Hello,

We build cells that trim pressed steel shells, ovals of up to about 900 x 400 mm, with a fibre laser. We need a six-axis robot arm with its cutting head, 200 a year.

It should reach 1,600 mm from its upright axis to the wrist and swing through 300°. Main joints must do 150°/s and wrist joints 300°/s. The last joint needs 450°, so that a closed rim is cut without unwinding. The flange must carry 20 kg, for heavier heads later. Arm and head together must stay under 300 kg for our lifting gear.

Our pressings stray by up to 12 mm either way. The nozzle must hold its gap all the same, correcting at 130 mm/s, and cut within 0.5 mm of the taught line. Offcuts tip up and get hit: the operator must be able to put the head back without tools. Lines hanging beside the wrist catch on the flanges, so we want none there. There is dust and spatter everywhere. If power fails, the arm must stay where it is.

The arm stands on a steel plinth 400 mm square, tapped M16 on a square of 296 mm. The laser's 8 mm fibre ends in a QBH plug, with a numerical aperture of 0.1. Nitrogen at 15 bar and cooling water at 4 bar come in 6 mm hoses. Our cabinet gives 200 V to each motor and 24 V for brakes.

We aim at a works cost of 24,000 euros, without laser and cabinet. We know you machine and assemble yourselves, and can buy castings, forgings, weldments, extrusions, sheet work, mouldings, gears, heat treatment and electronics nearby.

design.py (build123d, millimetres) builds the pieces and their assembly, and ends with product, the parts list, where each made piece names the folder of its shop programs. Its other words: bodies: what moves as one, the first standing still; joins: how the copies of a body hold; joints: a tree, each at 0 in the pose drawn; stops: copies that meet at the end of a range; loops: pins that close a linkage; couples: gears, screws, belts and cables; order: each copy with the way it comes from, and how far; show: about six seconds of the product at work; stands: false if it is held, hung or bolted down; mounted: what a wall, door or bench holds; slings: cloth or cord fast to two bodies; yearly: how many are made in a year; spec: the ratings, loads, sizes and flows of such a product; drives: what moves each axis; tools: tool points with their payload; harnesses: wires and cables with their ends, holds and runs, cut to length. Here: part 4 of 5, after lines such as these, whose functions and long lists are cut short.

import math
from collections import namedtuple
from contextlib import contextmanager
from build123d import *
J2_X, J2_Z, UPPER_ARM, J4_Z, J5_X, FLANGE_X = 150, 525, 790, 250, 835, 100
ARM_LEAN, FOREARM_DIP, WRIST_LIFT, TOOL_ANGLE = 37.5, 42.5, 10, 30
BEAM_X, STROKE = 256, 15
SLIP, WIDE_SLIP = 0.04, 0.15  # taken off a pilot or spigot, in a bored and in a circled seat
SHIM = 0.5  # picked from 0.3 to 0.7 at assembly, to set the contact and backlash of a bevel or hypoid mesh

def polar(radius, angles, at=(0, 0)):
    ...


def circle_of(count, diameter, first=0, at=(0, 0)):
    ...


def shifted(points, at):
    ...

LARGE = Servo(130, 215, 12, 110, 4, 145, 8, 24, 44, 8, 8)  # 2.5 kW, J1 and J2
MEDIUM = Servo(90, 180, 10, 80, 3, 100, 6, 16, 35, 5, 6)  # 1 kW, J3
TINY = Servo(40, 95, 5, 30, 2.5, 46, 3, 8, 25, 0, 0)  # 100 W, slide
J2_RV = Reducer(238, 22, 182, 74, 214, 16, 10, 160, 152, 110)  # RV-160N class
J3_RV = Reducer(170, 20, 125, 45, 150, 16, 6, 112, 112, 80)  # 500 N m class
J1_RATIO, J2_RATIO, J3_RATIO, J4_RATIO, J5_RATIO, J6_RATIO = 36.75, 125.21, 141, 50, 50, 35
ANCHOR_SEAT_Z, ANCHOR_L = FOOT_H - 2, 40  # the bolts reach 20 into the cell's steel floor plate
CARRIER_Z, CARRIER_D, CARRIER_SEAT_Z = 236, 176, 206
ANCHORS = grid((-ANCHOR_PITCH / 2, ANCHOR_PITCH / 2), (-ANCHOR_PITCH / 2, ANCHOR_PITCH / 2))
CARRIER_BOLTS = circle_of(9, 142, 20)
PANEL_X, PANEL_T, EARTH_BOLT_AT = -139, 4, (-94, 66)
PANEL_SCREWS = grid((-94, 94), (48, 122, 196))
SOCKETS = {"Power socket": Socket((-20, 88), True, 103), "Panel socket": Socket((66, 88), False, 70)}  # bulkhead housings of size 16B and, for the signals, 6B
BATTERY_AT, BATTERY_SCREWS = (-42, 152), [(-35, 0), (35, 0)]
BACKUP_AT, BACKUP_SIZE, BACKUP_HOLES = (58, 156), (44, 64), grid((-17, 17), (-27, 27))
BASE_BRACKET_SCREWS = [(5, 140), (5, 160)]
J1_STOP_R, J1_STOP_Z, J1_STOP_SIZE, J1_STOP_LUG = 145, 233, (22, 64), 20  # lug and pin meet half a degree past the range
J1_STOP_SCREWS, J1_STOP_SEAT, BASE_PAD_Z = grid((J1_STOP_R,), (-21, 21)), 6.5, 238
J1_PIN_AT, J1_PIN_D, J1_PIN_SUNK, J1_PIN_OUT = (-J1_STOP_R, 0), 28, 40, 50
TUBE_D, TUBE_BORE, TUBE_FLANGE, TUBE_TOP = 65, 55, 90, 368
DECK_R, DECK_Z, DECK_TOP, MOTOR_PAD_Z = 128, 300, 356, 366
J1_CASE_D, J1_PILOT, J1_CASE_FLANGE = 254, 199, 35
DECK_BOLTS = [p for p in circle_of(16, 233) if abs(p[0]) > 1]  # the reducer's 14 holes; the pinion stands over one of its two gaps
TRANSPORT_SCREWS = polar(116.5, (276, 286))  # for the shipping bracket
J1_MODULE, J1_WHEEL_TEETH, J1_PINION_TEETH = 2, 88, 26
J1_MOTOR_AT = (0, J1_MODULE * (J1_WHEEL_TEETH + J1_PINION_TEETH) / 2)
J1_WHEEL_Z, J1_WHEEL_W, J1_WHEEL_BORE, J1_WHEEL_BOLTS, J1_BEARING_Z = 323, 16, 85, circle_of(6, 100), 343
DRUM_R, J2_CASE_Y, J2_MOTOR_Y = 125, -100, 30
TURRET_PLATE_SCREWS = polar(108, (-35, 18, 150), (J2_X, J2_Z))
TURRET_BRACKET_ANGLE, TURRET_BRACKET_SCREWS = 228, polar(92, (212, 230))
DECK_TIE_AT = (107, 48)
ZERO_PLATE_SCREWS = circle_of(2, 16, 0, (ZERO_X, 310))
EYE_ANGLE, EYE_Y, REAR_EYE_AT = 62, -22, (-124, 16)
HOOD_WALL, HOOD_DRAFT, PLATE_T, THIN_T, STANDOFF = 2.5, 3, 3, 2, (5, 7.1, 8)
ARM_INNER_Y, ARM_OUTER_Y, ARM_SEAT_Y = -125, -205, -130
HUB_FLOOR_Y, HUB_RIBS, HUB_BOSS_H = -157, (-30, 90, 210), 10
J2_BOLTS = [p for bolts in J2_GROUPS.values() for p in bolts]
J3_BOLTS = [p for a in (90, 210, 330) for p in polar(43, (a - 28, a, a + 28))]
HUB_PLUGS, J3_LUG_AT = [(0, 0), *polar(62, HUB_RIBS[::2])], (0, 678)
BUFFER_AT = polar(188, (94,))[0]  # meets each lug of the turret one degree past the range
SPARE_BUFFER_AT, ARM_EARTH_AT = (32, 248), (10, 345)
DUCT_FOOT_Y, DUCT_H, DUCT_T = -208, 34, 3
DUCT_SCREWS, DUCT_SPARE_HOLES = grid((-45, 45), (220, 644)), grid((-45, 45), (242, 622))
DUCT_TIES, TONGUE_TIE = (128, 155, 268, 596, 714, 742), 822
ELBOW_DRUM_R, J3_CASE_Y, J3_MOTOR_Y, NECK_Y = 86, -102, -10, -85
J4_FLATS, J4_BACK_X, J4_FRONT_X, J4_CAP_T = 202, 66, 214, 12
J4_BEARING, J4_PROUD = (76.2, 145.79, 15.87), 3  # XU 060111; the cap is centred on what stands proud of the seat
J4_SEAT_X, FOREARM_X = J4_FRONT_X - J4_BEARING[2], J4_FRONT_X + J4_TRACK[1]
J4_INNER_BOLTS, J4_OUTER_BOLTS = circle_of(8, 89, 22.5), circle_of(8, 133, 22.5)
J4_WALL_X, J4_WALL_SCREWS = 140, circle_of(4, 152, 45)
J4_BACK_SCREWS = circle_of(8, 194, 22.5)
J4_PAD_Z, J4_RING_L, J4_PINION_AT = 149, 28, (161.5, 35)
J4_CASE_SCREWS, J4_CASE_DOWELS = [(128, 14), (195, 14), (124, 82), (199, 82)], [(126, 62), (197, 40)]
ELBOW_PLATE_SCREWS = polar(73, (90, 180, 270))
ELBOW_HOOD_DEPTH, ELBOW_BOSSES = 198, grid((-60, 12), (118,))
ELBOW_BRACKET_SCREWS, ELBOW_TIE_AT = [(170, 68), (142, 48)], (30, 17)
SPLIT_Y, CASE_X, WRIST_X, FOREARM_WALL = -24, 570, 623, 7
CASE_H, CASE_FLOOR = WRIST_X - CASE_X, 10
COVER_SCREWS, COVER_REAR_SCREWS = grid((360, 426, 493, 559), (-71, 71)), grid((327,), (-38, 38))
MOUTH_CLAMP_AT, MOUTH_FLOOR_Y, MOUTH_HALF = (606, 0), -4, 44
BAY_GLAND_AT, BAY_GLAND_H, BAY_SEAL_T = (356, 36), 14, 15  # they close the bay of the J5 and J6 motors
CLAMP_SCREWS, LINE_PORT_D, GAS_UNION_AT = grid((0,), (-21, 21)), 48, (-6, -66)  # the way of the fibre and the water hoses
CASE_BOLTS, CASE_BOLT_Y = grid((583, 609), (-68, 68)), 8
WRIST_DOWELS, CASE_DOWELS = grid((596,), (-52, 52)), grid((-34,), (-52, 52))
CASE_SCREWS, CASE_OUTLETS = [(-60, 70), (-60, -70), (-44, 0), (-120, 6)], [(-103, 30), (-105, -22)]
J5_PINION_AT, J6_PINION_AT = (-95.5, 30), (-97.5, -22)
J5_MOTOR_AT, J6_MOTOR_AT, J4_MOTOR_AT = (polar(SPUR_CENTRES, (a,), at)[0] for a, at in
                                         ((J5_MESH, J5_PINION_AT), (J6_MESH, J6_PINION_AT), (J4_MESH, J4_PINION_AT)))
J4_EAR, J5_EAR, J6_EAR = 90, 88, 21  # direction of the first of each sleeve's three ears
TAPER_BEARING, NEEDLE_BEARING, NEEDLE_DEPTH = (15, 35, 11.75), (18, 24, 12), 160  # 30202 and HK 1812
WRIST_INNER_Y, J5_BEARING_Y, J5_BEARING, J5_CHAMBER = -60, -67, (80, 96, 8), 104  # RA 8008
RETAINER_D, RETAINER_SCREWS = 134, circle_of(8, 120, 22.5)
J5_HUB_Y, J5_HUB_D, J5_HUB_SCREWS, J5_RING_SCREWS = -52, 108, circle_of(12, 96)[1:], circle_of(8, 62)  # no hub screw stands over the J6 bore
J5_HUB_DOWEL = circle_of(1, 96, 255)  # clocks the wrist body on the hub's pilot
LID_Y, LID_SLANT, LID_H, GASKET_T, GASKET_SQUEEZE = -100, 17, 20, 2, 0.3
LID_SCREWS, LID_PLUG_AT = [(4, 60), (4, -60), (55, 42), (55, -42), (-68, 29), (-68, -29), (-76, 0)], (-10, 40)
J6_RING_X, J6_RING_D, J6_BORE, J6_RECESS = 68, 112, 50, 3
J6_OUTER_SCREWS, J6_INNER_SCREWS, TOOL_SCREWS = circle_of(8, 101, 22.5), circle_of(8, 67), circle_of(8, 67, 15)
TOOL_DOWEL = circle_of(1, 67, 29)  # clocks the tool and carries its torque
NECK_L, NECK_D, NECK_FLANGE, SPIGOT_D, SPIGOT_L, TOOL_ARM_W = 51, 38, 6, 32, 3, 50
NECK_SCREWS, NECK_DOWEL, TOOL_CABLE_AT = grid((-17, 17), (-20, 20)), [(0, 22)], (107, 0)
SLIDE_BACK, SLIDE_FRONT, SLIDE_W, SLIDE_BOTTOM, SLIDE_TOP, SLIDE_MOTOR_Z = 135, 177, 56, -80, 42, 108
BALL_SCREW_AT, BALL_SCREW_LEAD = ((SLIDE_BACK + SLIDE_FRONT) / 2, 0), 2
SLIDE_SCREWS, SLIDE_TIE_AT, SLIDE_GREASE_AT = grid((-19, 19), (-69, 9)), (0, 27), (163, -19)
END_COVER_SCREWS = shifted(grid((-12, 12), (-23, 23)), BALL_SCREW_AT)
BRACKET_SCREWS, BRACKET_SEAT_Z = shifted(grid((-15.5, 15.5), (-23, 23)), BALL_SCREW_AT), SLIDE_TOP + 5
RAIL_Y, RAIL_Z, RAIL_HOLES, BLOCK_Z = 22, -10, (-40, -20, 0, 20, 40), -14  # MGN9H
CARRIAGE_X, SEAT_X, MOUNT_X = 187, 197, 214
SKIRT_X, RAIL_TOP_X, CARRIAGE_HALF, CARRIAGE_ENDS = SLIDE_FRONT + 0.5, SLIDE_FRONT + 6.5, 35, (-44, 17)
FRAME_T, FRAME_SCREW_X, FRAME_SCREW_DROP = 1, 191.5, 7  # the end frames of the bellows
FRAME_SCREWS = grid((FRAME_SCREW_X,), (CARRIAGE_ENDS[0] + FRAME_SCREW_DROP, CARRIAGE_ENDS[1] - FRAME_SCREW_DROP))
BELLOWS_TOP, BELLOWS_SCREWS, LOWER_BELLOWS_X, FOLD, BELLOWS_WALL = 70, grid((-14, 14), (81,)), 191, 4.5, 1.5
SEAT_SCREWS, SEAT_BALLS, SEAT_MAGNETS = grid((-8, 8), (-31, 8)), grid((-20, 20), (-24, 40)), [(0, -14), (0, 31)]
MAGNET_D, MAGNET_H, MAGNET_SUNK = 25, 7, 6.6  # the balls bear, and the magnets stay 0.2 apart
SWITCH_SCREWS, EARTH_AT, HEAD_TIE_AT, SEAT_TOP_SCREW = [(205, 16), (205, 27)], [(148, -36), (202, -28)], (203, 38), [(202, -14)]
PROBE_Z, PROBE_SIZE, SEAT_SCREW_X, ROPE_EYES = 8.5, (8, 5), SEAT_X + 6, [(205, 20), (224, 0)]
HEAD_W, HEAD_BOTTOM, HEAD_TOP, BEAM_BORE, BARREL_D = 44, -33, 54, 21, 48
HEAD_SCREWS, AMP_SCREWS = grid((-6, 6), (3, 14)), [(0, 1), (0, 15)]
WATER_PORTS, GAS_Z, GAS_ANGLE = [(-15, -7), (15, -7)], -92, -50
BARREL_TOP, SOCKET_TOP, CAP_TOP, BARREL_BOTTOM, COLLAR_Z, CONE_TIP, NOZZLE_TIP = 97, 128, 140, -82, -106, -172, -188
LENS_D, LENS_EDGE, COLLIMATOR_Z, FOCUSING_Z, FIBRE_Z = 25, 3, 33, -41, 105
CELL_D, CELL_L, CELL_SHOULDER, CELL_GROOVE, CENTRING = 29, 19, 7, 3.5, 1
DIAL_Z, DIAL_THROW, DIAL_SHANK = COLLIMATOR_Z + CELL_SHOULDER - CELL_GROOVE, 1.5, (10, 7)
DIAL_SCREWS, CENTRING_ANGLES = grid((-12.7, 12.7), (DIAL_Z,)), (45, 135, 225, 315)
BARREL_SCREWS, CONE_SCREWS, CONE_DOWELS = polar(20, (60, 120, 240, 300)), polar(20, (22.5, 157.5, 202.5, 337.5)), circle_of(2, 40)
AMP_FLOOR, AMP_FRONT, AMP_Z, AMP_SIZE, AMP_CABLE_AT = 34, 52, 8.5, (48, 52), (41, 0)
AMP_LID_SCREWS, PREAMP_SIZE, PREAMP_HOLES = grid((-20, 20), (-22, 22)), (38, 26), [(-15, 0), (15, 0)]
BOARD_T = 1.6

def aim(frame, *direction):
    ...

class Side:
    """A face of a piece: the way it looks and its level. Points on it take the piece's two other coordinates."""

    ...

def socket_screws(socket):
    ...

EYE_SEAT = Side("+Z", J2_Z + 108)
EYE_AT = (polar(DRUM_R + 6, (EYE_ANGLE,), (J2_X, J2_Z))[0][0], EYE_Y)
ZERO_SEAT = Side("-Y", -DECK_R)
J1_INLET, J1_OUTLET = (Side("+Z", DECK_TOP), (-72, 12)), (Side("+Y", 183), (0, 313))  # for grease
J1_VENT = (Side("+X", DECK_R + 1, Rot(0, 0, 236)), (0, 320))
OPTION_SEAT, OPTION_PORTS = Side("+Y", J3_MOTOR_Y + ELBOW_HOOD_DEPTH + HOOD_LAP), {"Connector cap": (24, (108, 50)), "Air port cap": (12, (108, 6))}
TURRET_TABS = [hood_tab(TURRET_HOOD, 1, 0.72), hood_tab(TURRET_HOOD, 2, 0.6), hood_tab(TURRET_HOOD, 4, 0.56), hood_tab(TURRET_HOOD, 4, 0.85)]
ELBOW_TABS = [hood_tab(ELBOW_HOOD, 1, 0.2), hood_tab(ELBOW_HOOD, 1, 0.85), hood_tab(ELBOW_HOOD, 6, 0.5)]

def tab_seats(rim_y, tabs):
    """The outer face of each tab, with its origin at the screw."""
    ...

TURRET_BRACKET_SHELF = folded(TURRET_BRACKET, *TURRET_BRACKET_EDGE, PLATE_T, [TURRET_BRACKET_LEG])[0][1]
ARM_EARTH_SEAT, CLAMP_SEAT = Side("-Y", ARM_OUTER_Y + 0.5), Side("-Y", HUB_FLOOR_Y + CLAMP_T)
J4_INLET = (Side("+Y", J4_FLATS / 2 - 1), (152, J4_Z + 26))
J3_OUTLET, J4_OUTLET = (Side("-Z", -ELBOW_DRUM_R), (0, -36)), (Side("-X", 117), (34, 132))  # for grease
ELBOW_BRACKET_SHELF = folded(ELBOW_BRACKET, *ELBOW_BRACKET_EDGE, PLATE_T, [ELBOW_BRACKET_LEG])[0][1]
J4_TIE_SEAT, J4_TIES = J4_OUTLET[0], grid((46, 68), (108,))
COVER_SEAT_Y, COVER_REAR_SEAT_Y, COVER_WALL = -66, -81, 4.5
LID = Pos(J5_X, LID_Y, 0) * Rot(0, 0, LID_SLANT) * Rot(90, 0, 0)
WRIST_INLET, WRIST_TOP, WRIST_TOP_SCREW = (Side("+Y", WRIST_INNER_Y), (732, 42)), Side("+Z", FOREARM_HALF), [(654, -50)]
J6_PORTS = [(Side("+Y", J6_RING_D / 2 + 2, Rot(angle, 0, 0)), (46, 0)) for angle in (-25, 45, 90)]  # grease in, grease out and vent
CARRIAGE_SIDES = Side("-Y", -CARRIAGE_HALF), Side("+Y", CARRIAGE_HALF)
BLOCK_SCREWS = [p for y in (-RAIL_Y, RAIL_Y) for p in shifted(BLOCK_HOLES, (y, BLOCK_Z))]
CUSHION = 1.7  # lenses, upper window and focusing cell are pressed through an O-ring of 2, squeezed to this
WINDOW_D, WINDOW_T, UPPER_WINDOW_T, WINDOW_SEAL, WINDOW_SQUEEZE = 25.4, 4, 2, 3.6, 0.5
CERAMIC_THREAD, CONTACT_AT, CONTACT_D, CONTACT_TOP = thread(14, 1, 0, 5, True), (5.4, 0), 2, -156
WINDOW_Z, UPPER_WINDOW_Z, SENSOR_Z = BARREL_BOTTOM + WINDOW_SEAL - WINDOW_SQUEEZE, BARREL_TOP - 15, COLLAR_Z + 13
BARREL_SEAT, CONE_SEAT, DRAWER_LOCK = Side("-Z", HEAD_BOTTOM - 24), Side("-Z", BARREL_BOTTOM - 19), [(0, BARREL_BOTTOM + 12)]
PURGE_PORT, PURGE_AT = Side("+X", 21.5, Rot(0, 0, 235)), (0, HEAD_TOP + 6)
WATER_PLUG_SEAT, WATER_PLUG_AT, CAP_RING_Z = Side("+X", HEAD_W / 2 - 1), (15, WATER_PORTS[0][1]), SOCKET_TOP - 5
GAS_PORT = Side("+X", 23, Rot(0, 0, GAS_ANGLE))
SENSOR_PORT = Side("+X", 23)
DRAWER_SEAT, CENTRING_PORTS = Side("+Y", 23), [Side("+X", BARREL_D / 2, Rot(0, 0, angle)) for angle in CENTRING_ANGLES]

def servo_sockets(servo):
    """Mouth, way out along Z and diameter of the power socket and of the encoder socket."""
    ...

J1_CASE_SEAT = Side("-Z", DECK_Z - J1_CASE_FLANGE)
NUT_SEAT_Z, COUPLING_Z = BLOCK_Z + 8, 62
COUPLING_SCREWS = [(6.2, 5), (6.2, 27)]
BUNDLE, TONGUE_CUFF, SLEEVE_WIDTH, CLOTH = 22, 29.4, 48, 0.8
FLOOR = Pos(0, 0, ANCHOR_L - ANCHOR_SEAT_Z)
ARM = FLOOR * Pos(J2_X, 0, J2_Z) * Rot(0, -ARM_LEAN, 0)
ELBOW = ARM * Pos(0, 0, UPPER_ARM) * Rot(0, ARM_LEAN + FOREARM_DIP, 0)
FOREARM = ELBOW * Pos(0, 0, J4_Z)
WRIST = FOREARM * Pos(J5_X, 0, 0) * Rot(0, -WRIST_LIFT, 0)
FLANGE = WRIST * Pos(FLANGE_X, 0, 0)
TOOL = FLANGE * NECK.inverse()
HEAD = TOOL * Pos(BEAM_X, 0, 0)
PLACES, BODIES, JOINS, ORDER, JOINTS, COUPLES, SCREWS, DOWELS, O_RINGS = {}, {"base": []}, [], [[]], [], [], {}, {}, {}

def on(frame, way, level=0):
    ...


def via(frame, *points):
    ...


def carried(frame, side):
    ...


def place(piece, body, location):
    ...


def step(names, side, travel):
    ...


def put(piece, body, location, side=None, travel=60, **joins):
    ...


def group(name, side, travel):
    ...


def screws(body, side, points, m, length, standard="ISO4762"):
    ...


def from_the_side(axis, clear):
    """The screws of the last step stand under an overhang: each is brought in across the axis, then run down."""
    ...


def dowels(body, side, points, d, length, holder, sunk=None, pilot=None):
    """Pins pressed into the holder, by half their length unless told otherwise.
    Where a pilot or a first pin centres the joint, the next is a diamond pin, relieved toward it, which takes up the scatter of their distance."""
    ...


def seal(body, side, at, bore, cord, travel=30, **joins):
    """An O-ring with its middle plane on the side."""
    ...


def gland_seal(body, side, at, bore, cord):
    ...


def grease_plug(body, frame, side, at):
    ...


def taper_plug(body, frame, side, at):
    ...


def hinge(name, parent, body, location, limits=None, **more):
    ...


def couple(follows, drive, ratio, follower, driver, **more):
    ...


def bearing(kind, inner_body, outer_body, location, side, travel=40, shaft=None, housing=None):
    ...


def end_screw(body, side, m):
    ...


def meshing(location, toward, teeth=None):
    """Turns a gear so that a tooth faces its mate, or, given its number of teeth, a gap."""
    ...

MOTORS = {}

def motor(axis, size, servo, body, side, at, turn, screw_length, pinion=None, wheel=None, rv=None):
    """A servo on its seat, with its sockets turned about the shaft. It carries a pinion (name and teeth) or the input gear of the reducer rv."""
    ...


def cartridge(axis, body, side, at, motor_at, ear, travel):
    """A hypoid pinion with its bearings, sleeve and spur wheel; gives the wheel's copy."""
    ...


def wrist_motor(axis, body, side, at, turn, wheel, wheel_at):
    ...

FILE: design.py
def reducer(axis, rv, body, side, at, output_at, screw_length):
    gland_seal(body, side, at, rv.body, 2)
    step([place(f"{axis} reducer case", body, side.at(*at)), place(f"{axis} reducer output", "upper arm", output_at)], side, 150)
    screws(body, side.up(rv.flange_h - rv.bolt - 1), circle_of(rv.bolts, rv.bolt_circle, 0, at), rv.bolt, screw_length)


def with_standoffs(piece, body, frame, side, travel, seats):
    """A sheet piece with a standoff clinched flush into each (face, point)."""
    with group(piece.lower(), side, travel):
        plate = put(piece, body, frame)
        for face, at in seats:
            put("Standoff", body, carried(frame, face).at(*at) * Rot(180, 0, 0), carried(frame, face), 12, press=plate)


def tie_mount(body, side, at, turn=0):
    """The bundle will lie along the mount's Y."""
    location = side.at(*at) * Rot(0, 0, turn)
    name = put("Tie mount", body, location, side, 15)
    screws(body, side.up(2), [at], 5, 8, "ISO7380")
    return name, location


def line_clamp(body, location):
    put("Line clamp", body, location, on(location, "+Z"), 20)
    screws(body, on(location, "+Z", 3), CLAMP_SCREWS, 4, 10)


def motor_hood(piece, body, frame, rim_y, tabs):
    put(piece, body, frame, on(frame, "+Y"), 280)
    for seat in tab_seats(rim_y, tabs):
        screws(body, carried(frame, seat).up(HOOD_WALL + 0.03), [(0, 0)], 5, 8, "ISO7380")


hinge("J1", "base", "turret", FLOOR, [-170, 170])
hinge("J2", "turret", "upper arm", on(ARM, "+Y", ARM_SEAT_Y).at(), [ARM_LEAN - 100, ARM_LEAN + 160])
hinge("J3", "upper arm", "elbow", on(ELBOW, "-Y", ARM_SEAT_Y).at(), [-12, 291])
hinge("J4", "elbow", "forearm", on(FOREARM, "+X", J4_FRONT_X).at(), [-200, 200])
hinge("J5", "forearm", "wrist", on(WRIST, "-Y", J5_BEARING_Y).at(), [-140 - WRIST_LIFT, 140 - WRIST_LIFT])
hinge("J6", "wrist", "flange", on(FLANGE, "+X").at(), [-270, 270])
JOINTS.append({"name": "slide", "type": "slide", "on": "flange", "moves": "head", "at": list((TOOL * Pos(SLIDE_FRONT, 0, BLOCK_Z)).position),
               "axis": list(aim(TOOL, 0, 0, 1)), "range": [-STROKE, STROKE]})

# ---- Base and J1
UP, DOWN = on(FLOOR, "+Z"), on(FLOOR, "-Z")
put("Base", "base", FLOOR)
put("Cable tube", "base", FLOOR * Pos(0, 0, CARRIER_Z), UP)
put("Tube liner", "base", FLOOR * Pos(0, 0, TUBE_TOP), UP, press="Cable tube-1")
put("J1 stop", "base", FLOOR, UP)
screws("base", UP.up(J1_STOP_Z + J1_STOP_SEAT), J1_STOP_SCREWS, 8, 20)
with group("turret", UP, 160):
    put("Turret", "turret", FLOOR, glue="Bearing 6816 outer ring-1")
    put("J1 stop pin", "turret", FLOOR * Pos(*J1_PIN_AT, DECK_Z), DOWN)
    screws("turret", UP.up(DECK_TOP - 8), [J1_PIN_AT], 8, 20)
    gland_seal("turret", on(FLOOR, "-Z", DECK_Z), (0, 0), J1_PILOT, 2)
    for grease_way in (J1_INLET, J1_OUTLET):
        grease_plug("turret", FLOOR, *grease_way)
    taper_plug("turret", FLOOR, *J1_VENT)
    put("Lip seal 65", "turret", FLOOR * Pos(0, 0, J1_BEARING_Z + 12), DOWN, 80, press="Turret-1")
    with group("J1 reducer", DOWN, 100):
        step([place("J1 reducer carrier", "base", FLOOR), place("J1 reducer case", "turret", FLOOR), place("J1 centre gear", "J1 centre gear", FLOOR * Rot(0, 0, 90))], UP, 0)
        put("J1 wheel", "J1 centre gear", FLOOR * Pos(0, 0, J1_WHEEL_Z) * Rot(0, 0, 90), UP)
        screws("J1 centre gear", on(FLOOR * Rot(0, 0, 90), "+Z", J1_WHEEL_Z + J1_WHEEL_W - 7), J1_WHEEL_BOLTS, 6, 20)
        bearing("Bearing 6816", "J1 centre gear", "turret", FLOOR * Pos(0, 0, J1_BEARING_Z), UP, shaft="J1 centre gear-1")
    screws("turret", carried(FLOOR, J1_CASE_SEAT), DECK_BOLTS, 10, 55)
screws("base", on(FLOOR, "-Z", CARRIER_SEAT_Z), CARRIER_BOLTS, 12, 50)
screws("turret", UP.up(DECK_TOP), TRANSPORT_SCREWS, 10, 16)
hinge("J1 centre gear", "turret", "J1 centre gear", on(FLOOR, "-Z", J1_WHEEL_Z).at())
couple("J1 centre gear", "J1", J1_RATIO, "J1 centre gear-1", "J1 reducer carrier-1", unit=True)
DECK_TIE = tie_mount("turret", UP.up(DECK_TOP + 1), DECK_TIE_AT, -70)
motor("J1", "Large", LARGE, "turret", UP.up(MOTOR_PAD_Z), J1_MOTOR_AT, -90, 25, ("J1 pinion", J1_PINION_TEETH), UP.up(J1_WHEEL_Z).point())
couple("J1 rotor", "J1 centre gear", -J1_WHEEL_TEETH / J1_PINION_TEETH, "J1 pinion-1", "J1 wheel-1")
with_standoffs("Turret cover plate", "turret", FLOOR, UP, 220, [(seat, (0, 0)) for seat in tab_seats(J2_MOTOR_Y, TURRET_TABS)])
screws("turret", on(FLOOR, "+Y", J2_MOTOR_Y + PLATE_T), TURRET_PLATE_SCREWS, 6, 12)
put("Zero plate", "turret", FLOOR, ZERO_SEAT)
screws("turret", carried(FLOOR, ZERO_SEAT).up(THIN_T), ZERO_PLATE_SCREWS, 4, 8)
step([place("Lifting eye", "turret", FLOOR * location) for location in (EYE_SEAT.at(*EYE_AT), Pos(*REAR_EYE_AT, DECK_TOP))], UP, 30)
put("Turret cable bracket", "turret", FLOOR, UP, 30)
screws("turret", UP.up(DECK_TOP + 1 + PLATE_T), TURRET_BRACKET_SCREWS, 6, 10)

# ---- J2 and the upper arm
reducer("J2", J2_RV, "turret", on(FLOOR, "-Y", J2_CASE_Y), (J2_X, J2_Z), on(ARM, "-Y", J2_CASE_Y).at(), 30)
motor("J2", "Large", LARGE, "turret", on(FLOOR, "+Y", J2_MOTOR_Y), (J2_X, J2_Z), -90, 25, rv=J2_RV)
couple("J2 rotor", "J2", -J2_RATIO, "J2 input gear-1", "J2 reducer output-1", unit=True)
with group("upper arm", on(ARM, "-Y"), 80):
    put("Upper arm", "upper arm", ARM)
    put("J2 buffer", "upper arm", on(ARM, "+Y", ARM_INNER_Y).at(*BUFFER_AT), on(ARM, "+Y"))
    step([place("Grease plug", "upper arm", on(ARM, "-Y", HUB_FLOOR_Y - HUB_BOSS_H).at(*at)) for at in HUB_PLUGS], on(ARM, "-Y"), 60)
    grease_plug("upper arm", ARM, CLAMP_SEAT, (0, UPPER_ARM))
    ARM_EARTH = screws("upper arm", carried(ARM, ARM_EARTH_SEAT).up(0.8), [ARM_EARTH_AT], 5, 10)[0]
step([place("J2 clamp plate", "upper arm", carried(ARM, CLAMP_SEAT).at() * Rot(0, 0, turn)) for turn in (0, 120, 240)], on(ARM, "-Y"), 70)
screws("upper arm", on(ARM, "-Y", HUB_FLOOR_Y), J2_BOLTS, 12, 45)

# ---- J3
with group("elbow", on(ELBOW, "+Y"), 60):
    put("Elbow housing", "elbow", ELBOW)
    reducer("J3", J3_RV, "elbow", on(ELBOW, "-Y", J3_CASE_Y), (0, 0), on(ARM, "-Y", J3_CASE_Y).at(0, UPPER_ARM), 25)
    for grease_way in (J3_OUTLET, J4_INLET):
        grease_plug("elbow", ELBOW, *grease_way)
    with_standoffs("Elbow cover plate", "elbow", ELBOW, on(ELBOW, "+Y"), 60,
                   [(seat, (0, 0)) for seat in tab_seats(J3_MOTOR_Y, ELBOW_TABS)] + [(Side("+Y", J3_MOTOR_Y + PLATE_T), at) for at in ELBOW_BOSSES])
    screws("elbow", on(ELBOW, "+Y", J3_MOTOR_Y + PLATE_T), ELBOW_PLATE_SCREWS, 6, 12)
    motor("J3", "Medium", MEDIUM, "elbow", on(ELBOW, "+Y", J3_MOTOR_Y), (0, 0), 0, 20, rv=J3_RV)
    put("Elbow cable bracket", "elbow", ELBOW, on(ELBOW, "-Y"))
    screws("elbow", on(ELBOW, "-Y", NECK_Y - PLATE_T), ELBOW_BRACKET_SCREWS, 6, 12)
put("J3 clamp ring", "upper arm", carried(ARM, CLAMP_SEAT).at(0, UPPER_ARM), on(ARM, "-Y"), 70)
screws("upper arm", on(ARM, "-Y", HUB_FLOOR_Y), shifted(J3_BOLTS, (0, UPPER_ARM)), 10, 40)
couple("J3 rotor", "J3", -J3_RATIO, "J3 input gear-1", "J3 reducer output-1", unit=True)

# ---- J4 and the forearm
NOSE, TAIL, PIPE_X = on(FOREARM, "+X", J4_FRONT_X), on(FOREARM, "-X", J4_SEAT_X), J4_SEAT_X - SHIM - J4_RING_L + 10
bearing("J4 bearing", "forearm", "elbow", NOSE.up(-J4_BEARING[2]).at(), NOSE)
put("J4 cap", "elbow", NOSE.at(), NOSE)
screws("elbow", NOSE.up(6), J4_OUTER_BOLTS, 6, 35)
put("Lip seal 100", "elbow", NOSE.up(3).at(), NOSE, press="J4 cap-1")
put("J4 seal ring", "forearm", NOSE.at(), NOSE)
put("Forearm", "forearm", FOREARM, NOSE)
put("J4 ring shim", "forearm", TAIL.at(), TAIL, 160)
put("J4 ring gear", "forearm", TAIL.up(SHIM).at(), TAIL, 160)
put("J4 pipe", "forearm", on(FOREARM, "+X", PIPE_X).at(), TAIL, 180)
screws("forearm", on(FOREARM, "-X", PIPE_X - 4), J4_INNER_BOLTS, 6, 65)
dowels("forearm", on(FOREARM, "-Y", SPLIT_Y), WRIST_DOWELS, 8, 20, "Forearm-1")
put("Cable gland", "forearm", on(FOREARM, "-Y", SPLIT_Y).at(*BAY_GLAND_AT), on(FOREARM, "-Y"), 20)
line_clamp("forearm", on(FOREARM, "+Y", MOUTH_FLOOR_Y).at(*MOUTH_CLAMP_AT))
put("J4 seal plate", "elbow", on(FOREARM, "-X", J4_WALL_X).at(), TAIL, 100)
screws("elbow", on(FOREARM, "-X", J4_WALL_X - 5), J4_WALL_SCREWS, 4, 12)
put("Lip seal 70", "elbow", on(FOREARM, "-X", J4_WALL_X - 2).at(), TAIL, 100, press="J4 seal plate-1")
J4_PAD = on(ELBOW, "-Z", J4_PAD_Z)
J4_WHEEL = cartridge("J4", "elbow", J4_PAD, J4_PINION_AT, J4_MOTOR_AT, J4_EAR, 80)
dowels("elbow", J4_PAD, J4_CASE_DOWELS, 5, 12, "Elbow housing-1")
put("J4 gear case", "elbow", ELBOW, J4_PAD, 50)
screws("elbow", J4_PAD.up(CASE_H - 5), J4_CASE_SCREWS, 5, 60)
wrist_motor("J4", "elbow", J4_PAD.up(CASE_H), J4_MOTOR_AT, 180, J4_WHEEL, J4_PINION_AT)
grease_plug("elbow", ELBOW, *J4_OUTLET)
J4_TIE, TOOL_TIE = (tie_mount("elbow", carried(ELBOW, J4_TIE_SEAT), at) for at in J4_TIES)
couple("J4 pinion", "J4", J4_RATIO, "J4 hypoid pinion-1", "J4 ring gear-1", unit=True)

# ---- The wrist unit: J5 and J6
INWARD, OUTWARD, AHEAD = on(FOREARM * Pos(J5_X, 0, 0), "+Y", J5_BEARING_Y), on(WRIST, "-Y"), on(WRIST, "+X")
BULKHEAD = on(FOREARM, "-X", WRIST_X)

with group("wrist unit", OUTWARD, 120):
    put("Wrist housing", "forearm", FOREARM)
    grease_plug("forearm", FOREARM, *WRIST_INLET)
    screws("forearm", carried(FOREARM, WRIST_TOP), WRIST_TOP_SCREW, 6, 10)
    for at in (J5_PINION_AT, J6_PINION_AT):
        put("Needle bearing", "forearm", BULKHEAD.up(-NEEDLE_DEPTH).at(*at), BULKHEAD, NEEDLE_DEPTH + 10, press="Wrist housing-1")
    bearing("J5 bearing", "wrist", "forearm", INWARD.up(-J5_BEARING[2]).at(), INWARD)
    put("J5 retainer", "forearm", INWARD.at(), INWARD)
    screws("forearm", INWARD.up(2.5), RETAINER_SCREWS, 4, 10)
    put("Lip seal 85", "forearm", INWARD.up(2).at(), INWARD, press="J5 retainer-1")
    with group("wrist body", INWARD, 80):
        put("Wrist body", "wrist", WRIST)
        put("Lip seal 55", "wrist", on(WRIST, "-X", 29).at(), AHEAD, press="Wrist body-1")
        for j6_port in J6_PORTS:
            taper_plug("wrist", WRIST, *j6_port)
        dowels("wrist", OUTWARD.up(-J5_HUB_Y), J5_HUB_DOWEL, 5, 12, "Wrist body-1", sunk=7, pilot=(0, 0))
        with group("J5 hub", OUTWARD, 60):
            put("J5 hub", "wrist", OUTWARD.up(-J5_HUB_Y).at())
            bearing("Bearing 7203", "J6 cross shaft", "wrist", OUTWARD.up(49).at(), INWARD, shaft="Mitre pinion-1", housing="J5 hub-1")
            put("Cross shaft shim", "J6 cross shaft", OUTWARD.up(49 - SHIM).at(), INWARD)
            put("Mitre pinion", "J6 cross shaft", OUTWARD.at(), INWARD)
            put("Cross shaft spacer", "J6 cross shaft", OUTWARD.up(61).at(), OUTWARD)
            bearing("Bearing 7203", "J6 cross shaft", "wrist", OUTWARD.up(66).at(), OUTWARD, shaft="Mitre pinion-1", housing="J5 hub-1")
        screws("wrist", OUTWARD.up(2.5 - J5_HUB_Y), J5_HUB_SCREWS, 4, 12)
        with group("J6 flange", AHEAD, 80):
            put("Tool flange", "flange", AHEAD.up(FLANGE_X).at())
            bearing("J6 bearing", "flange", "wrist", AHEAD.up(J6_RING_X).at(), on(WRIST, "-X"), 80)
            put("Mitre ring shim", "flange", AHEAD.up(J6_RING_X - SHIM).at(), on(WRIST, "-X"))
            put("Mitre ring", "flange", AHEAD.at(), on(WRIST, "-X"))
            screws("flange", AHEAD.up(FLANGE_X - 5), J6_INNER_SCREWS, 4, 35)
        screws("wrist", AHEAD.up(J6_RING_X + 10), J6_OUTER_SCREWS, 5, 20)
    put("J5 ring shim", "wrist", OUTWARD.up(75).at(), OUTWARD, 80)
    put("J5 ring gear", "wrist", OUTWARD.up(75).at(), OUTWARD, 80)
    screws("wrist", OUTWARD.up(78), J5_RING_SCREWS, 4, 10)
    put("Cross shaft shim", "J6 cross shaft", OUTWARD.up(78).at(), OUTWARD, 80)
    put("J6 ring gear", "J6 cross shaft", OUTWARD.up(78).at(), OUTWARD, 80, press="Mitre pinion-1")
    end_screw("J6 cross shaft", OUTWARD.up(88.5), 5)
    J5_WHEEL = cartridge("J5", "forearm", BULKHEAD, J5_PINION_AT, J5_MOTOR_AT, J5_EAR, 220)
    J6_WHEEL = cartridge("J6", "forearm", BULKHEAD, J6_PINION_AT, J6_MOTOR_AT, J6_EAR, 220)
    dowels("forearm", BULKHEAD, CASE_DOWELS, 5, 12, "Wrist housing-1")
    put("Wrist gear case", "forearm", FOREARM, BULKHEAD)
    screws("forearm", BULKHEAD.up(CASE_H - 13), CASE_SCREWS, 6, 55)
    put("Bay seal", "forearm", FOREARM, BULKHEAD, 30, glue="Wrist gear case-1")
    wrist_motor("J5", "forearm", BULKHEAD.up(CASE_H), J5_MOTOR_AT, 180, J5_WHEEL, J5_PINION_AT)
    wrist_motor("J6", "forearm", BULKHEAD.up(CASE_H), J6_MOTOR_AT, 180, J6_WHEEL, J6_PINION_AT)
    for at in CASE_OUTLETS:
        grease_plug("forearm", FOREARM, Side("-X", CASE_X), at)
    LID_SEAT = on(FOREARM * LID, "+Z", GASKET_T - GASKET_SQUEEZE)
    put("Wrist gasket", "forearm", FOREARM * LID, LID_SEAT)
    put("Wrist cover", "forearm", LID_SEAT.at(), LID_SEAT)
    screws("forearm", LID_SEAT.up(4), LID_SCREWS, 4, 12)
    put("Filler plug", "forearm", LID_SEAT.up(10).at(*LID_PLUG_AT), LID_SEAT, 30)
screws("forearm", on(FOREARM, "+Y", CASE_BOLT_Y), CASE_BOLTS, 8, 50)
hinge("J6 cross shaft", "wrist", "J6 cross shaft", OUTWARD.up(49).at())
couple("J5 pinion", "J5", J5_RATIO, "J5 hypoid pinion-1", "J5 ring gear-1", unit=True)
couple("J6 cross shaft", "J6", -1, "Mitre pinion-1", "Mitre ring-1")
couple("J6 pinion", "J6 cross shaft", -J6_RATIO, "J6 hypoid pinion-1", "J6 ring gear-1", unit=True)  # the pinion also turns with J5, which the controller takes out

# ---- Bracket and slide
FORE, AFT, ABOVE, BELOW = (on(TOOL, way) for way in ("+X", "-X", "+Z", "-Z"))
HOSE_CLIP = on(TOOL, "-Y", -TINY.frame / 2).at(BALL_SCREW_AT[0], 174) * Rot(0, 0, -20)
dowels("flange", AHEAD.up(FLANGE_X), TOOL_DOWEL, 5, 12, "Tool flange-1", pilot=(0, 0))
put("Tool adapter", "flange", AHEAD.up(FLANGE_X).at(), AHEAD)
screws("flange", AHEAD.up(FLANGE_X + 10), TOOL_SCREWS, 4, 16)
from_the_side(AHEAD, 50)
put("Cable bush", "flange", AHEAD.up(FLANGE_X + 40).at(), AHEAD, press="Tool adapter-1")
with group("slide", AHEAD, 60):
    put("Slide body", "flange", TOOL)
    for y in (-RAIL_Y, RAIL_Y):
        put("Guide rail", "flange", FORE.up(SLIDE_FRONT).at(y, RAIL_Z), FORE)
        screws("flange", FORE.up(SLIDE_FRONT + 3), [(y, RAIL_Z + z) for z in RAIL_HOLES], 3, 8)
        put("Guide block", "head", FORE.up(SLIDE_FRONT).at(y, BLOCK_Z), BELOW, 100)
    with group("carriage", FORE, 60):
        put("Carriage", "head", TOOL)
        step([place("Ball screw", "ball screw", ABOVE.at(*BALL_SCREW_AT)), place("Ball nut", "head", ABOVE.up(NUT_SEAT_Z).at(*BALL_SCREW_AT))], ABOVE, 50)
    screws("head", FORE.up(SEAT_X - 4.5), BLOCK_SCREWS, 3, 8)
    for side in (ABOVE.up(CARRIAGE_ENDS[1]), on(TOOL, "-Z", CARRIAGE_ENDS[0])):
        put("Bellows frame", "head", side.at(), FORE, 30)
    for side in CARRIAGE_SIDES:
        screws("head", carried(TOOL, side).up(FRAME_T), FRAME_SCREWS, 3, 6)
    put("Slide end cover", "flange", TOOL, BELOW, 20)
    screws("flange", on(TOOL, "-Z", SLIDE_BOTTOM - THIN_T), END_COVER_SCREWS, 3, 8)
    screws("flange", on(TOOL, "-Y", 1 - SLIDE_W / 2), [SLIDE_GREASE_AT], 5, 8, "ISO7380")
    line_clamp("flange", on(TOOL, "+Y", SLIDE_W / 2 - 1).at(*BALL_SCREW_AT))
    bearing("Bearing 626", "ball screw", "flange", ABOVE.up(SLIDE_TOP).at(*BALL_SCREW_AT), ABOVE, shaft="Ball screw-1")
    put("Lock nut", "ball screw", ABOVE.up(SLIDE_TOP + 6).at(*BALL_SCREW_AT), ABOVE)
    put("Motor bracket", "flange", TOOL, ABOVE)
    screws("flange", ABOVE.up(BRACKET_SEAT_Z), BRACKET_SCREWS, 4, 12)
    put("Coupling", "ball screw", ABOVE.up(COUPLING_Z).at(*BALL_SCREW_AT), ABOVE, clamp="Ball screw-1")
    JOINS.append([motor("slide", "Slide", TINY, "flange", ABOVE.up(SLIDE_MOTOR_Z), BALL_SCREW_AT, -90, 10), "Coupling-1", "clamp"])
    screws("ball screw", on(PLACES["Coupling"][0], "-Y", -3.4), COUPLING_SCREWS, 3, 8)
    BODIES["slide rotor"] += BODIES.pop("ball screw")
    put("Hose clip", "flange", HOSE_CLIP, on(TOOL, "-Y"), 20, glue="Slide servo brake-1")
    put("Bellows", "flange", TOOL, FORE, glue="Bellows frame-1")
    screws("flange", FORE.up(SLIDE_FRONT + FRAME_T), BELLOWS_SCREWS, 3, 6)
    JOINS.append([put("Lower bellows", "flange", TOOL, FORE, glue="Bellows frame-2"), "Slide end cover-1", "glue"])
    put("Crash seat", "head", TOOL, FORE)
    screws("head", FORE.up(SEAT_SCREW_X), SEAT_SCREWS, 4, 16)
    screws("head", ABOVE.up(47), SEAT_TOP_SCREW, 4, 8)
    for at in SEAT_MAGNETS:
        put("Magnet", "head", FORE.up(MOUNT_X - 1 - MAGNET_SUNK).at(*at), FORE, 20, glue="Crash seat-1")
    for at in SEAT_BALLS:
        put("Seat ball", "head", FORE.up(MOUNT_X - 2).at(*at), FORE, 20, glue="Crash seat-1")
    step([place(part, "head", TOOL) for part in ("Crash switch", "Crash probe")], on(TOOL, "-Y"), 60)
    screws("head", on(TOOL, "-Y", -33), SWITCH_SCREWS, 3, 12)
    SLIDE_TIE = tie_mount("flange", on(TOOL, "-X", SLIDE_BACK), SLIDE_TIE_AT)
    HEAD_TIE = tie_mount("head", on(TOOL, "+Y", 26), HEAD_TIE_AT)
    EARTH = [screws(body, on(TOOL, "-Y", y), [at], 3, 6)[0] for body, y, at in zip(("flange", "head"), (-27.8, -26.8), EARTH_AT)]
    with group("tool arm", AFT, 60):
        put("Tool arm", "flange", TOOL)
        put("Tool grommet", "flange", ABOVE.up(-2).at(*TOOL_CABLE_AT), ABOVE, 15, snap="Tool arm-1")
    screws("flange", on(TOOL, "-X", SLIDE_BACK - 8), SLIDE_SCREWS, 5, 16)
    dowels("flange", on(FLANGE, "-X", NECK_L), NECK_DOWEL, 5, 12, "Tool arm-1", pilot=(0, 0))
screws("flange", on(FLANGE, "-X", NECK_L - NECK_FLANGE), NECK_SCREWS, 5, 16)
from_the_side(AHEAD, 60)
couple("slide rotor", "slide", 360 / BALL_SCREW_LEAD, "Ball screw-1", "Ball nut-1", unit=True)


# ---- Cutting head
def lens_cell(lens, body, flat, side):
    """A lens in its cell; its flat lies on the side flat, and its crown faces the parallel beam."""
    with group(lens.lower(), side, 50):
        put("Lens cell", body, flat.up(-CELL_SHOULDER).at())
        put(lens, body, flat.at(), flat, 20)
        seal(body, flat.up(LENS_EDGE + 0.27 + CUSHION / 2), (0, 0), 21, 2)
        put("Lens ring", body, flat.up(LENS_EDGE + 0.27 + CUSHION).at(), flat, 20)


DIAL = on(HEAD, "+Y", HEAD_W / 2).at(0, DIAL_Z) * Rot(0, 0, 180)
with group("cutting head", FORE, 60):
    put("Head body", "head", HEAD)
    lens_cell("Collimating lens", "collimator", on(HEAD, "-Z", COLLIMATOR_Z), ABOVE)
    with group("focus dial", on(DIAL, "+Z"), 20):
        put("Focus dial", "focus dial", DIAL)
        dowels("focus dial", on(DIAL, "-Z", -DIAL_SHANK[1]), [(DIAL_THROW, 0)], 3, 8, "Focus dial-1", sunk=5.8)
    DIAL_LOCK = screws("head", on(HEAD, "+Y", HEAD_W / 2 + 2), DIAL_SCREWS, 5, 8, "ISO7380")
    put("Collimator barrel", "head", HEAD, ABOVE)
    put("Set screw", "head", carried(HEAD, PURGE_PORT).at(*PURGE_AT), carried(HEAD, PURGE_PORT), 12)
    with group("focus barrel", BELOW, 30):
        put("Focus barrel", "head", HEAD)
        dowels("head", on(HEAD, "-Z", BARREL_BOTTOM), CONE_DOWELS, 3, 8, "Focus barrel-1")
        lens_cell("Focusing lens", "head", on(HEAD, "+Z", FOCUSING_Z), ABOVE)
        for side in CENTRING_PORTS:
            put("Set screw", "head", on(HEAD * side.frame, "+X", (CELL_D - SLIP) / 2 + 8).at(0, FOCUSING_Z), carried(HEAD, side), 12)
        seal("head", on(HEAD, "+Z", FOCUSING_Z - CELL_SHOULDER + CELL_L + CUSHION / 2), (0, 0), 26, 2)
    screws("head", carried(HEAD, BARREL_SEAT), BARREL_SCREWS, 3, 30)
    put("Upper window", "head", HEAD * Pos(0, 0, UPPER_WINDOW_Z), ABOVE)
    seal("head", on(HEAD, "+Z", UPPER_WINDOW_Z + UPPER_WINDOW_T + CUSHION / 2), (0, 0), 21, 2)
    put("Fibre socket", "head", HEAD, ABOVE)
    with group("dust cap", ABOVE, 30):
        put("Dust cap", "head", HEAD)
        seal("head", on(HEAD, "-Z", CAP_RING_Z), (0, 0), 12, 2, snap="Dust cap-1", press="Fibre socket-1")  # stretched into its groove
    with group("sensor cone", BELOW, 60):
        put("Sensor cone", "head", HEAD)
        put("Sensor socket", "head", carried(HEAD, SENSOR_PORT).at(0, SENSOR_Z), FORE, 20)
        put("Contact pin", "head", HEAD * Pos(*CONTACT_AT), BELOW, 25, glue="Sensor cone-1")
        ORDER[-1].append({"put": [place("Lead potting", "head", HEAD)], "in_place": "poured"})
        JOINS.append(["Lead potting-1", "Sensor cone-1", "glue"])
        put("Ceramic ring", "head", HEAD * Pos(0, 0, CONE_TIP), BELOW)
    screws("head", carried(HEAD, CONE_SEAT), CONE_SCREWS, 3, 25)
    with group("window drawer", on(HEAD, "-Y"), 50):
        put("Window drawer", "head", HEAD)
        put("Lower window", "head", HEAD * Pos(0, 0, WINDOW_Z), BELOW, 20)
        put("Window seal", "head", HEAD * Pos(0, 0, WINDOW_Z - WINDOW_SEAL), BELOW, 20, press="Window drawer-1")
    screws("head", carried(HEAD, DRAWER_SEAT), DRAWER_LOCK, 3, 12)
    put("Nozzle", "head", HEAD, BELOW)
    put("Water plug", "head", carried(HEAD, WATER_PLUG_SEAT).at(*WATER_PLUG_AT), FORE, 20)
    for at in WATER_PORTS:  # the chiller's hoses come with the fibre, from the laser's cabinet
        put("Elbow fitting", "head", on(HEAD, "-Y", -16).at(*at) * Rot(0, 0, 180), on(HEAD, "-Y"), 20)
    GAS_FITTING = carried(HEAD, GAS_PORT).at(0, GAS_Z)
    put("Gas fitting", "head", GAS_FITTING, carried(HEAD, GAS_PORT), 20)
    put("Head mount", "head", TOOL, AFT)
    screws("head", on(TOOL, "-X", MOUNT_X + 6), HEAD_SCREWS, 4, 20)
    for k, at in enumerate(SEAT_MAGNETS):
        put("Magnet", "head", FORE.up(MOUNT_X + MAGNET_SUNK - MAGNET_H).at(*at), AFT, 20, glue="Head mount-1", magnet=f"Magnet-{k + 1}")
    put("Amplifier box", "head", HEAD, FORE)
    screws("head", on(HEAD, "+X", AMP_FLOOR - 5), AMP_SCREWS, 3, 12)
    AMP = on(HEAD * Pos(0, 0, AMP_Z), "+X", AMP_FLOOR)
    put("Amplifier socket", "head", on(HEAD, "+Z", AMP_Z + AMP_SIZE[1] / 2).at(*AMP_CABLE_AT), ABOVE, 10)
    put("Grommet", "head", on(HEAD, "-Z", AMP_Z - AMP_SIZE[1] / 2).at(*AMP_CABLE_AT), BELOW, 10, snap="Amplifier box-1")
    step([place("Board spacer", "head", AMP.at(*at)) for at in PREAMP_HOLES], FORE, 30)
    put("Preamplifier board", "head", AMP.up(3).at(), FORE, 30)
    screws("head", AMP.up(3 + BOARD_T), PREAMP_HOLES, 3, 8)
ROPE_SIDE = on(TOOL, "+Y", 26)
put("Safety rope", "head", meshing(ROPE_SIDE.at(*ROPE_EYES[1]), ROPE_SIDE.point(*ROPE_EYES[0])), ROPE_SIDE, 20)
screws("head", ROPE_SIDE.up(2.5), ROPE_EYES, 4, 10)
hinge("focus", "head", "focus dial", DIAL, holds_by=[DIAL_LOCK[0], "Focus dial-1"])
JOINTS.append({"name": "collimator", "type": "slide", "on": "head", "moves": "collimator", "at": via(HEAD, (0, 0, COLLIMATOR_Z))[0], "axis": list(aim(HEAD, 0, 0, 1))})
LOOPS = [{"between": ["collimator", "focus dial"], "type": "slot", "at": via(DIAL, (DIAL_THROW, 0, -DIAL_SHANK[1] - 1.5))[0], "axis": list(aim(DIAL, 0, 0, 1)), "along": list(aim(HEAD, 1, 0, 0))}]

# ---- Panel and covers
PANEL_OUT, PANEL_IN = on(FLOOR, "-X", PANEL_X - PANEL_T), on(FLOOR, "+X", PANEL_X)
with group("connector panel", PANEL_OUT, 220):
    put("Connector panel", "base", FLOOR)
    for piece, size in SOCKETS.items():
        put(piece, "base", PANEL_OUT.at(*size.at), PANEL_OUT)
        screws("base", PANEL_OUT.up(4), shifted(socket_screws(size), size.at), 4, 8)
    put("Battery case", "base", PANEL_OUT.at(*BATTERY_AT), PANEL_OUT, 80)
    screws("base", PANEL_OUT.up(4), shifted(BATTERY_SCREWS, BATTERY_AT), 4, 8)
    step([place("Board spacer", "base", PANEL_IN.at(*at)) for at in shifted(BACKUP_HOLES, BACKUP_AT)], PANEL_IN, 20)
    put("Backup board", "base", PANEL_IN.up(3).at(*BACKUP_AT), PANEL_IN)
    screws("base", PANEL_IN.up(3 + BOARD_T), shifted(BACKUP_HOLES, BACKUP_AT), 3, 8)
    with_standoffs("Base cable bracket", "base", FLOOR, PANEL_IN, 60, [(Side("-X", PANEL_X), at) for at in BASE_BRACKET_SCREWS])
    screws("base", PANEL_OUT, BASE_BRACKET_SCREWS, 5, 10)
screws("base", PANEL_OUT, PANEL_SCREWS, 5, 10)
put("Earth washer", "base", PANEL_OUT.at(*EARTH_BOLT_AT), PANEL_OUT, 20)  # the cabinet's earth cable goes under this bolt
screws("base", PANEL_OUT.up(1.6), [EARTH_BOLT_AT], 8, 16)
with group("J4 back plate", TAIL, 60):
    put("J4 back plate", "elbow", on(FOREARM, "+X", J4_BACK_X - PLATE_T).at())
    put("Line grommet", "elbow", on(FOREARM, "-X", J4_BACK_X - PLATE_T).at(), TAIL, 15, snap="J4 back plate-1")
    put("Gas union", "elbow", on(FOREARM, "-X", J4_BACK_X - PLATE_T).at(*GAS_UNION_AT), TAIL, 30)
    put("Union nut", "elbow", on(FOREARM, "+X", J4_BACK_X).at(*GAS_UNION_AT), NOSE, 30)
screws("elbow", on(FOREARM, "-X", J4_BACK_X - PLATE_T), J4_BACK_SCREWS, 4, 10)
put("Cable cover", "upper arm", ARM, on(ARM, "-Y"))
screws("upper arm", on(ARM, "-Y", DUCT_FOOT_Y - DUCT_T), DUCT_SCREWS, 8, 16)
DUCT_Y = DUCT_FOOT_Y - DUCT_H + BUNDLE / 2
TURRET_TIE = FLOOR * TURRET_BRACKET_SHELF * Pos(16, 34, PLATE_T + BUNDLE / 2)
ELBOW_TIE = ELBOW * ELBOW_BRACKET_SHELF * Pos(*ELBOW_TIE_AT, PLATE_T + BUNDLE / 2)
SHOULDER_LOOP = [*via(TURRET_TIE, (-4, 0, 0), (16, 0, 0)),
                 *via(FLOOR, (-96, -182, 308), (-82, -210, 282), (-48, -240, 266), (0, -263, 267), (50, -272, 289), (89, -273, 330), (127, -257, 430), (131, -241, 525)),
                 *via(ARM, (0, DUCT_Y - 4, 86), (0, DUCT_Y - 4, 97))]
ELBOW_LOOP = [*via(ELBOW_TIE, (4, 0, 0), (-42, 0, 0)), *via(ARM, (113, -138, 597), (122, -185, 627), (140, -238, 705), (130, -258, 806), (107, -258, 849),
                                                             (66, -252, 884), (14, -240, 875), (-3, -236, 835), (0, DUCT_Y - 4, 786), (0, DUCT_Y - 4, 775))]
for piece, body, bracket, cuff in (("Shoulder sleeve", "turret", "Turret cable bracket-1", TURRET_TIE), ("Elbow sleeve", "elbow", "Elbow cable bracket-1", ELBOW_TIE)):
    cloth, band = place(piece, body, Location()), place("Cuff tie", body, cuff)
    ORDER[-1].extend({"put": [name], "in_place": "tied"} for name in (cloth, band))
    JOINS.extend([band, other, "tie"] for other in (cloth, bracket))
motor_hood("Turret cover", "turret", FLOOR, J2_MOTOR_Y, TURRET_TABS)
motor_hood("Elbow cover", "elbow", ELBOW, J3_MOTOR_Y, ELBOW_TABS)
for piece, (_, at) in OPTION_PORTS.items():
    put(piece, "elbow", carried(ELBOW, OPTION_SEAT).at(*at), on(ELBOW, "+Y"), 15, snap="Elbow cover-1")
put("Motor cover", "forearm", FOREARM, OUTWARD, 130)
screws("forearm", on(FOREARM, "-Y", COVER_SEAT_Y), COVER_SCREWS, 5, 50)
screws("forearm", on(FOREARM, "-Y", COVER_REAR_SEAT_Y), COVER_REAR_SCREWS, 5, 65)
put("Amplifier lid", "head", AMP.up(AMP_FRONT - AMP_FLOOR).at(), FORE)
screws("head", AMP.up(AMP_FRONT - AMP_FLOOR + THIN_T), AMP_LID_SCREWS, 3, 8)
ANCHOR_BOLTS = step([place("Anchor bolt", "base", UP.up(ANCHOR_SEAT_Z).at(*at)) for at in ANCHORS], UP, ANCHOR_L + 4)
from_the_side(UP, 150)

# ================================================================ Wiring
# The controller stands in a cabinet of its own; its stop button cuts the drives and lets every brake fall in. Supplies:
#   200 V three-phase, one servo amplifier for each motor, power socket: J1 and J2 16 A on its six large contacts, J3 6.5 A, J4 to J6 2.6 A, slide 0.9 A
#   24 V, one brake output for each motor, signal socket: J1 and J2 0.9 A, J3 0.5 A, the others 0.3 A
#   5 V and one serial pair for each encoder, signal socket, a screened cable each: 0.15 A
#   6 V from the cells in the base, through the backup board, to the six encoders of the arm: 60 uA each
#   12 V for the gap preamplifier, 50 mA, and 24 V for the crash switch, 20 mA: signal socket, a cable each
# The gap leaves the head as a frequency on an RS-422 pair. Its screen has a pin in every plug, and is earthed at the amplifier box and in the cabinet; the encoders' screens lie on their plugs' shells.
# Earth comes in on the power socket's leading contact, which lies on its housing, and is shared out at a splice in the base and one in the elbow.
# The tool has a harness of its own, which plugs in under the elbow cover. Its leads lie loose in a braid, and free from the J4 gear case to the tool adapter.
# The gas hose bears less twist than they do: it runs beside them, and is longer by one turn round the J4 axis behind the pipe.
MOTOR_WIRING = {**dict.fromkeys(("J1", "J2"), ("4 mm2", 16, 0.9, "M23 6", "M12 8")), "J3": ("AWG16", 6.5, 0.5, "M23 6", "M12 8"),
                **dict.fromkeys(("J4", "J5", "J6"), ("AWG20", 2.6, 0.3, "M12 power 6", "M8 6")), "slide": ("AWG22", 0.9, 0.3, "M12 power 6", "M8 6")}
SCREENED_PAIRS, SWITCH_CABLE = {"kind": "2x2x0.14 screened robot cable", "d": 4.4}, {"kind": "3x0.14 robot cable"}
ENDS, TOOL_ENDS, CABLES, TOOL_CABLES, TOOL_WIRES, SIGNAL_PINS, TOOL_PINS = {}, {}, [], [], [], iter(range(1, 51)), iter(range(1, 13))
WIRES = [["PE", "power.31", "base splice.1", "4 mm2 flex green-yellow"], ["PE", "base splice.1", "earth splice.1", "AWG16 flex green-yellow"],
         ["PE", "base splice.1", "arm earth.1", "AWG16 flex green-yellow"]]


def end(frame, at, out, copy, by, **more):
    return {"on": copy, "by": by, "at": via(frame, at)[0], "out": list(aim(frame, *out)), **more}


def hold(frame, at, along, **by):
    return {"at": via(frame, at)[0], "along": list(aim(frame, *along).normalized()), **by}


def tied(mount, bundle):
    return hold(mount[1], (0, 0, 8.5 + bundle / 2), (0, 1, 0), tie=mount[0])


def coil(*turns):
    """Points (x, radius, angle) about the J4 axis."""
    return via(FOREARM, *((x, *polar(r, (angle,))[0]) for x, r, angle in turns))


def signal_cable(kind, to, cores):
    """From the signal socket; what goes to the tool passes the plug pair in the elbow."""
    def cable(start, start_pins, finish, finish_pins):
        return {**kind, "from": start, "to": finish, "cores": [[net, str(a), str(b), colour, amps] for a, b, (net, colour, amps) in zip(start_pins, finish_pins, cores)]}

    socket, unit = ("signals", [next(SIGNAL_PINS) for _ in cores]), (to, range(1, len(cores) + 1))
    if to in TOOL_ENDS:
        pair = "tool signals", [next(TOOL_PINS) for _ in cores]
        CABLES.append(cable(*socket, *pair))
        TOOL_CABLES.append(cable(*pair, *unit))
    else:
        CABLES.append(cable(*socket, *unit))


for name, piece, pins, amps in (("power", "Power socket", 31, 40), ("signals", "Panel socket", 50, 4)):
    ENDS[name] = end(PLACES[piece][0], (0, 0, -14), (0, 0, -1), "Connector panel-1", f"heavy-duty {pins}", drawn=f"{piece}-1", amps=amps)
for name, plug, z in (("tool power", "M12 power 6", -10), ("tool signals", "M12 12", 34)):
    ENDS[name] = {"by": plug, "body": "elbow", "at": via(ELBOW, (88, 105, z))[0], "out": list(aim(ELBOW, 0, -1, 0)), "mates": f"Tool.{name}"}
    TOOL_ENDS[name] = {**ENDS[name], "out": list(aim(ELBOW, 0, 1, 0)), "mates": f"Arm.{name}"}
TOOL_ENDS["preamplifier"] = end(PLACES["Amplifier socket"][0], (0, 0, 4), (0, 0, 1), "Amplifier socket-1", "M8 5", exit=list(aim(HEAD, 0, 1, 0)))
TOOL_ENDS["crash switch"] = end(TOOL, (209.5, -30, 3), (0, 0, -1), "Crash switch-1", "M5 3")
for k, (axis, (size, amps, brake_amps, *plugs)) in enumerate(MOTOR_WIRING.items()):
    servo, seat, parts = MOTORS[axis]
    ends, first_plug = (TOOL_ENDS, "tool power") if axis == "slide" else (ENDS, f"{axis} motor")
    for name, (mouth, way, _), copy, plug in zip(("motor", "encoder"), servo_sockets(servo), parts[1:], plugs):
        ends[f"{axis} {name}"] = end(seat, mouth, (0, 0, way), copy, plug, row=list(aim(seat, 0, 1, 0)), keyed=f"marked {axis}", fitted_in_place=plug == "M12 power 6")
    leads = [(f"{axis} {phase}", f"power.{3 * k + pin}", f"{size} flex black", amps) for pin, phase in enumerate("UVW", 1)]
    leads.append(("PE", "base splice.1" if k < 2 else "earth splice.1", f"{size} flex green-yellow"))
    leads += [(f"{axis} brake{pole}", f"signals.{next(SIGNAL_PINS)}", f"{'AWG24' if plugs[0] == 'M23 6' else 'AWG22'} flex {colour}", brake_amps)
              for pole, colour in (("+", "yellow"), ("-", "blue"))]
    for pin, (net, source, *wire) in enumerate(leads, 1):
        WIRES.append([net, source, f"{first_plug}.{pin}", *wire])
        if axis == "slide":
            TOOL_WIRES.append([net, f"{first_plug}.{pin}", f"{axis} motor.{pin}", *wire])
    signal_cable(SCREENED_PAIRS, f"{axis} encoder",
                 [(f"{axis} 5V", "red", 0.15), (f"{axis} 0V", "black", 0.15), (f"{axis} data+", "white", 0.02), (f"{axis} data-", "green", 0.02)])
    if axis != "slide":
        WIRES += [[f"BAT{k + 1}", f"backup.{2 * k + 1}", f"{axis} encoder.5", "AWG26 flex orange", 0.001],
                  ["GND", f"backup.{2 * k + 2}", f"{axis} encoder.6", "AWG26 flex grey", 0.001]]
ENDS["J4 encoder"].update(exit=list(aim(ELBOW, -0.6, -0.8, 0)))
ENDS["J5 encoder"].update(exit=list(aim(FOREARM, 0, 0, -1)), row=list(aim(FOREARM, 0, 1, 0)))
PREAMP_CORES = [("+12V", "brown", 0.05), ("GND", "blue", 0.05), ("GAP+", "white", 0.03), ("GAP-", "black", 0.03), ("SCREEN", "grey", 0.001)]
signal_cable(SCREENED_PAIRS, "preamplifier", PREAMP_CORES)
signal_cable(SWITCH_CABLE, "crash switch", [("+24V", "brown", 0.02), ("0V", "blue", 0.02), ("CRASH", "black", 0.01)])

HARNESSES = [
    {"name": "Arm", "after": "@connector panel",
     "ends": {**ENDS, "backup": {"board": "Backup board-1", "ref": "J2"},
              "base splice": {"by": "splice", **hold(FLOOR, (22, 8, 92), (0.6, 0, -1))},
              "arm earth": end(ARM, tuple(ARM_EARTH_SEAT.point(*ARM_EARTH_AT)), (0, 0, -1), ARM_EARTH, "ring M5"),
              "earth splice": {"by": "splice", "body": "elbow", **hold(ELBOW, (114, 44, 14), (-1, 1.6, 0))}},
     "holds": {"base": hold(FLOOR, (0, 8, 150), (0, 0, 1), tie="Base cable bracket-1"),
               "deck": tied(DECK_TIE, 18),
               "turret": hold(TURRET_TIE, (0, 0, 0), (1, 0.27, 0), tie="Turret cable bracket-1"),
               **{f"duct {k}": hold(ARM, (0, DUCT_Y, z), (-0.2 * (k == 0), 0, 1), tie="Cable cover-1") for k, z in enumerate(DUCT_TIES)},
               "tongue": hold(ARM, (0, DUCT_Y, TONGUE_TIE), (0.15, 0, 1), tie="Cable cover-1"),
               "elbow": hold(ELBOW_TIE, (0, 0, 0), (1, 0, 0.05), tie="Elbow cable bracket-1"),
               "elbow branch": hold(ELBOW, (150, 20, 25), (-1, 0, -0.2)),
               "J4": tied(J4_TIE, 12), "forearm": hold(PLACES["Cable gland"][0], (0, 0, BAY_GLAND_H / 2), (0, 0, 1), by="Cable gland-1")},
     "runs": [{"via": ["power", 186, *via(FLOOR, (-60, -16, 78), (-5, 2, 95)), "base"], "cover": "braid"},
              ["base", 66, "base splice"],
              ["duct 2", 78, "arm earth"],
              {"via": ["signals", 200, *via(FLOOR, (-60, 58, 78), (-5, 18, 95)), "base"], "cover": "braid"},
              {"via": ["backup", 195, *via(FLOOR, (-70, 55, 120), (-15, 25, 100)), "base"], "cover": "ties"},
              {"via": ["base", 378, *via(FLOOR, (10, 8, 240), (0, 8, 350), (14, 14, 394), (48, 26, 406), (82, 39, 384)), "deck"], "cover": "braid"},
              {"via": ["deck", 325, *via(FLOOR, (125, 100, 375), (90, 198, 382), (10, 200, 388)), "J1 motor"], "cover": "braid"},
              {"via": ["deck", 320, *via(FLOOR, (130, 100, 390), (95, 200, 410), (35, 200, 440)), "J1 encoder"], "cover": "braid"},
              {"via": ["deck", 120, *via(FLOOR, (126, 56, 405)), "J2 motor"], "cover": "braid"},
              {"via": ["deck", 190, *via(FLOOR, (150, 70, 395), (169, 105, 438)), "J2 encoder"], "cover": "braid"},
              {"via": ["base", 498, *via(FLOOR, (-8, -5, 240), (-4, -4, 370), (-16, -16, 438), (-48, -60, 446), (-68, -110, 396)), "turret"], "cover": "braid"},
              {"via": ["turret", 606, *via(FLOOR, (-96, -178, 300), (-60, -208, 266), (0, -230, 273), (62, -250, 319), (113, -262, 390), (133, -260, 465), (123, -244, 545)),
                       "duct 0"], "cover": "grey sleeve"},
              {"via": ["duct 0", *(entry for k in range(1, 6) for entry in (DUCT_TIES[k] - DUCT_TIES[k - 1], f"duct {k}"))], "cover": "braid"},
              {"via": ["duct 5", TONGUE_TIE - DUCT_TIES[-1], "tongue", 525,
                       *via(ARM, (24, -240, 880), (70, -230, 876), (106, -206, 817), (136, -180, 725), (148, -152, 645), (124, -118, 597)), "elbow"], "cover": "grey sleeve"},
              {"via": ["elbow", 130, *via(ELBOW, (203, 2, 50)), "elbow branch"], "cover": "braid"},
              ["elbow branch", 50, "earth splice"],
              {"via": ["elbow branch", 125, *via(ELBOW, (105, 12, 0), (70, 6, -17)), "J3 motor"], "cover": "braid"},
              {"via": ["elbow branch", 135, *via(ELBOW, (100, 22, 17), (66, 50, 19)), "J3 encoder"], "cover": "braid"},
              {"via": ["elbow branch", 190, *via(ELBOW, (110, 34, -12), (104, 42, -62), (118, 64, -80)), "J4 motor"], "cover": "braid"},
              {"via": ["elbow branch", 160, *via(ELBOW, (112, 18, 0), (118, 24, -40)), "J4 encoder"], "cover": "braid"},
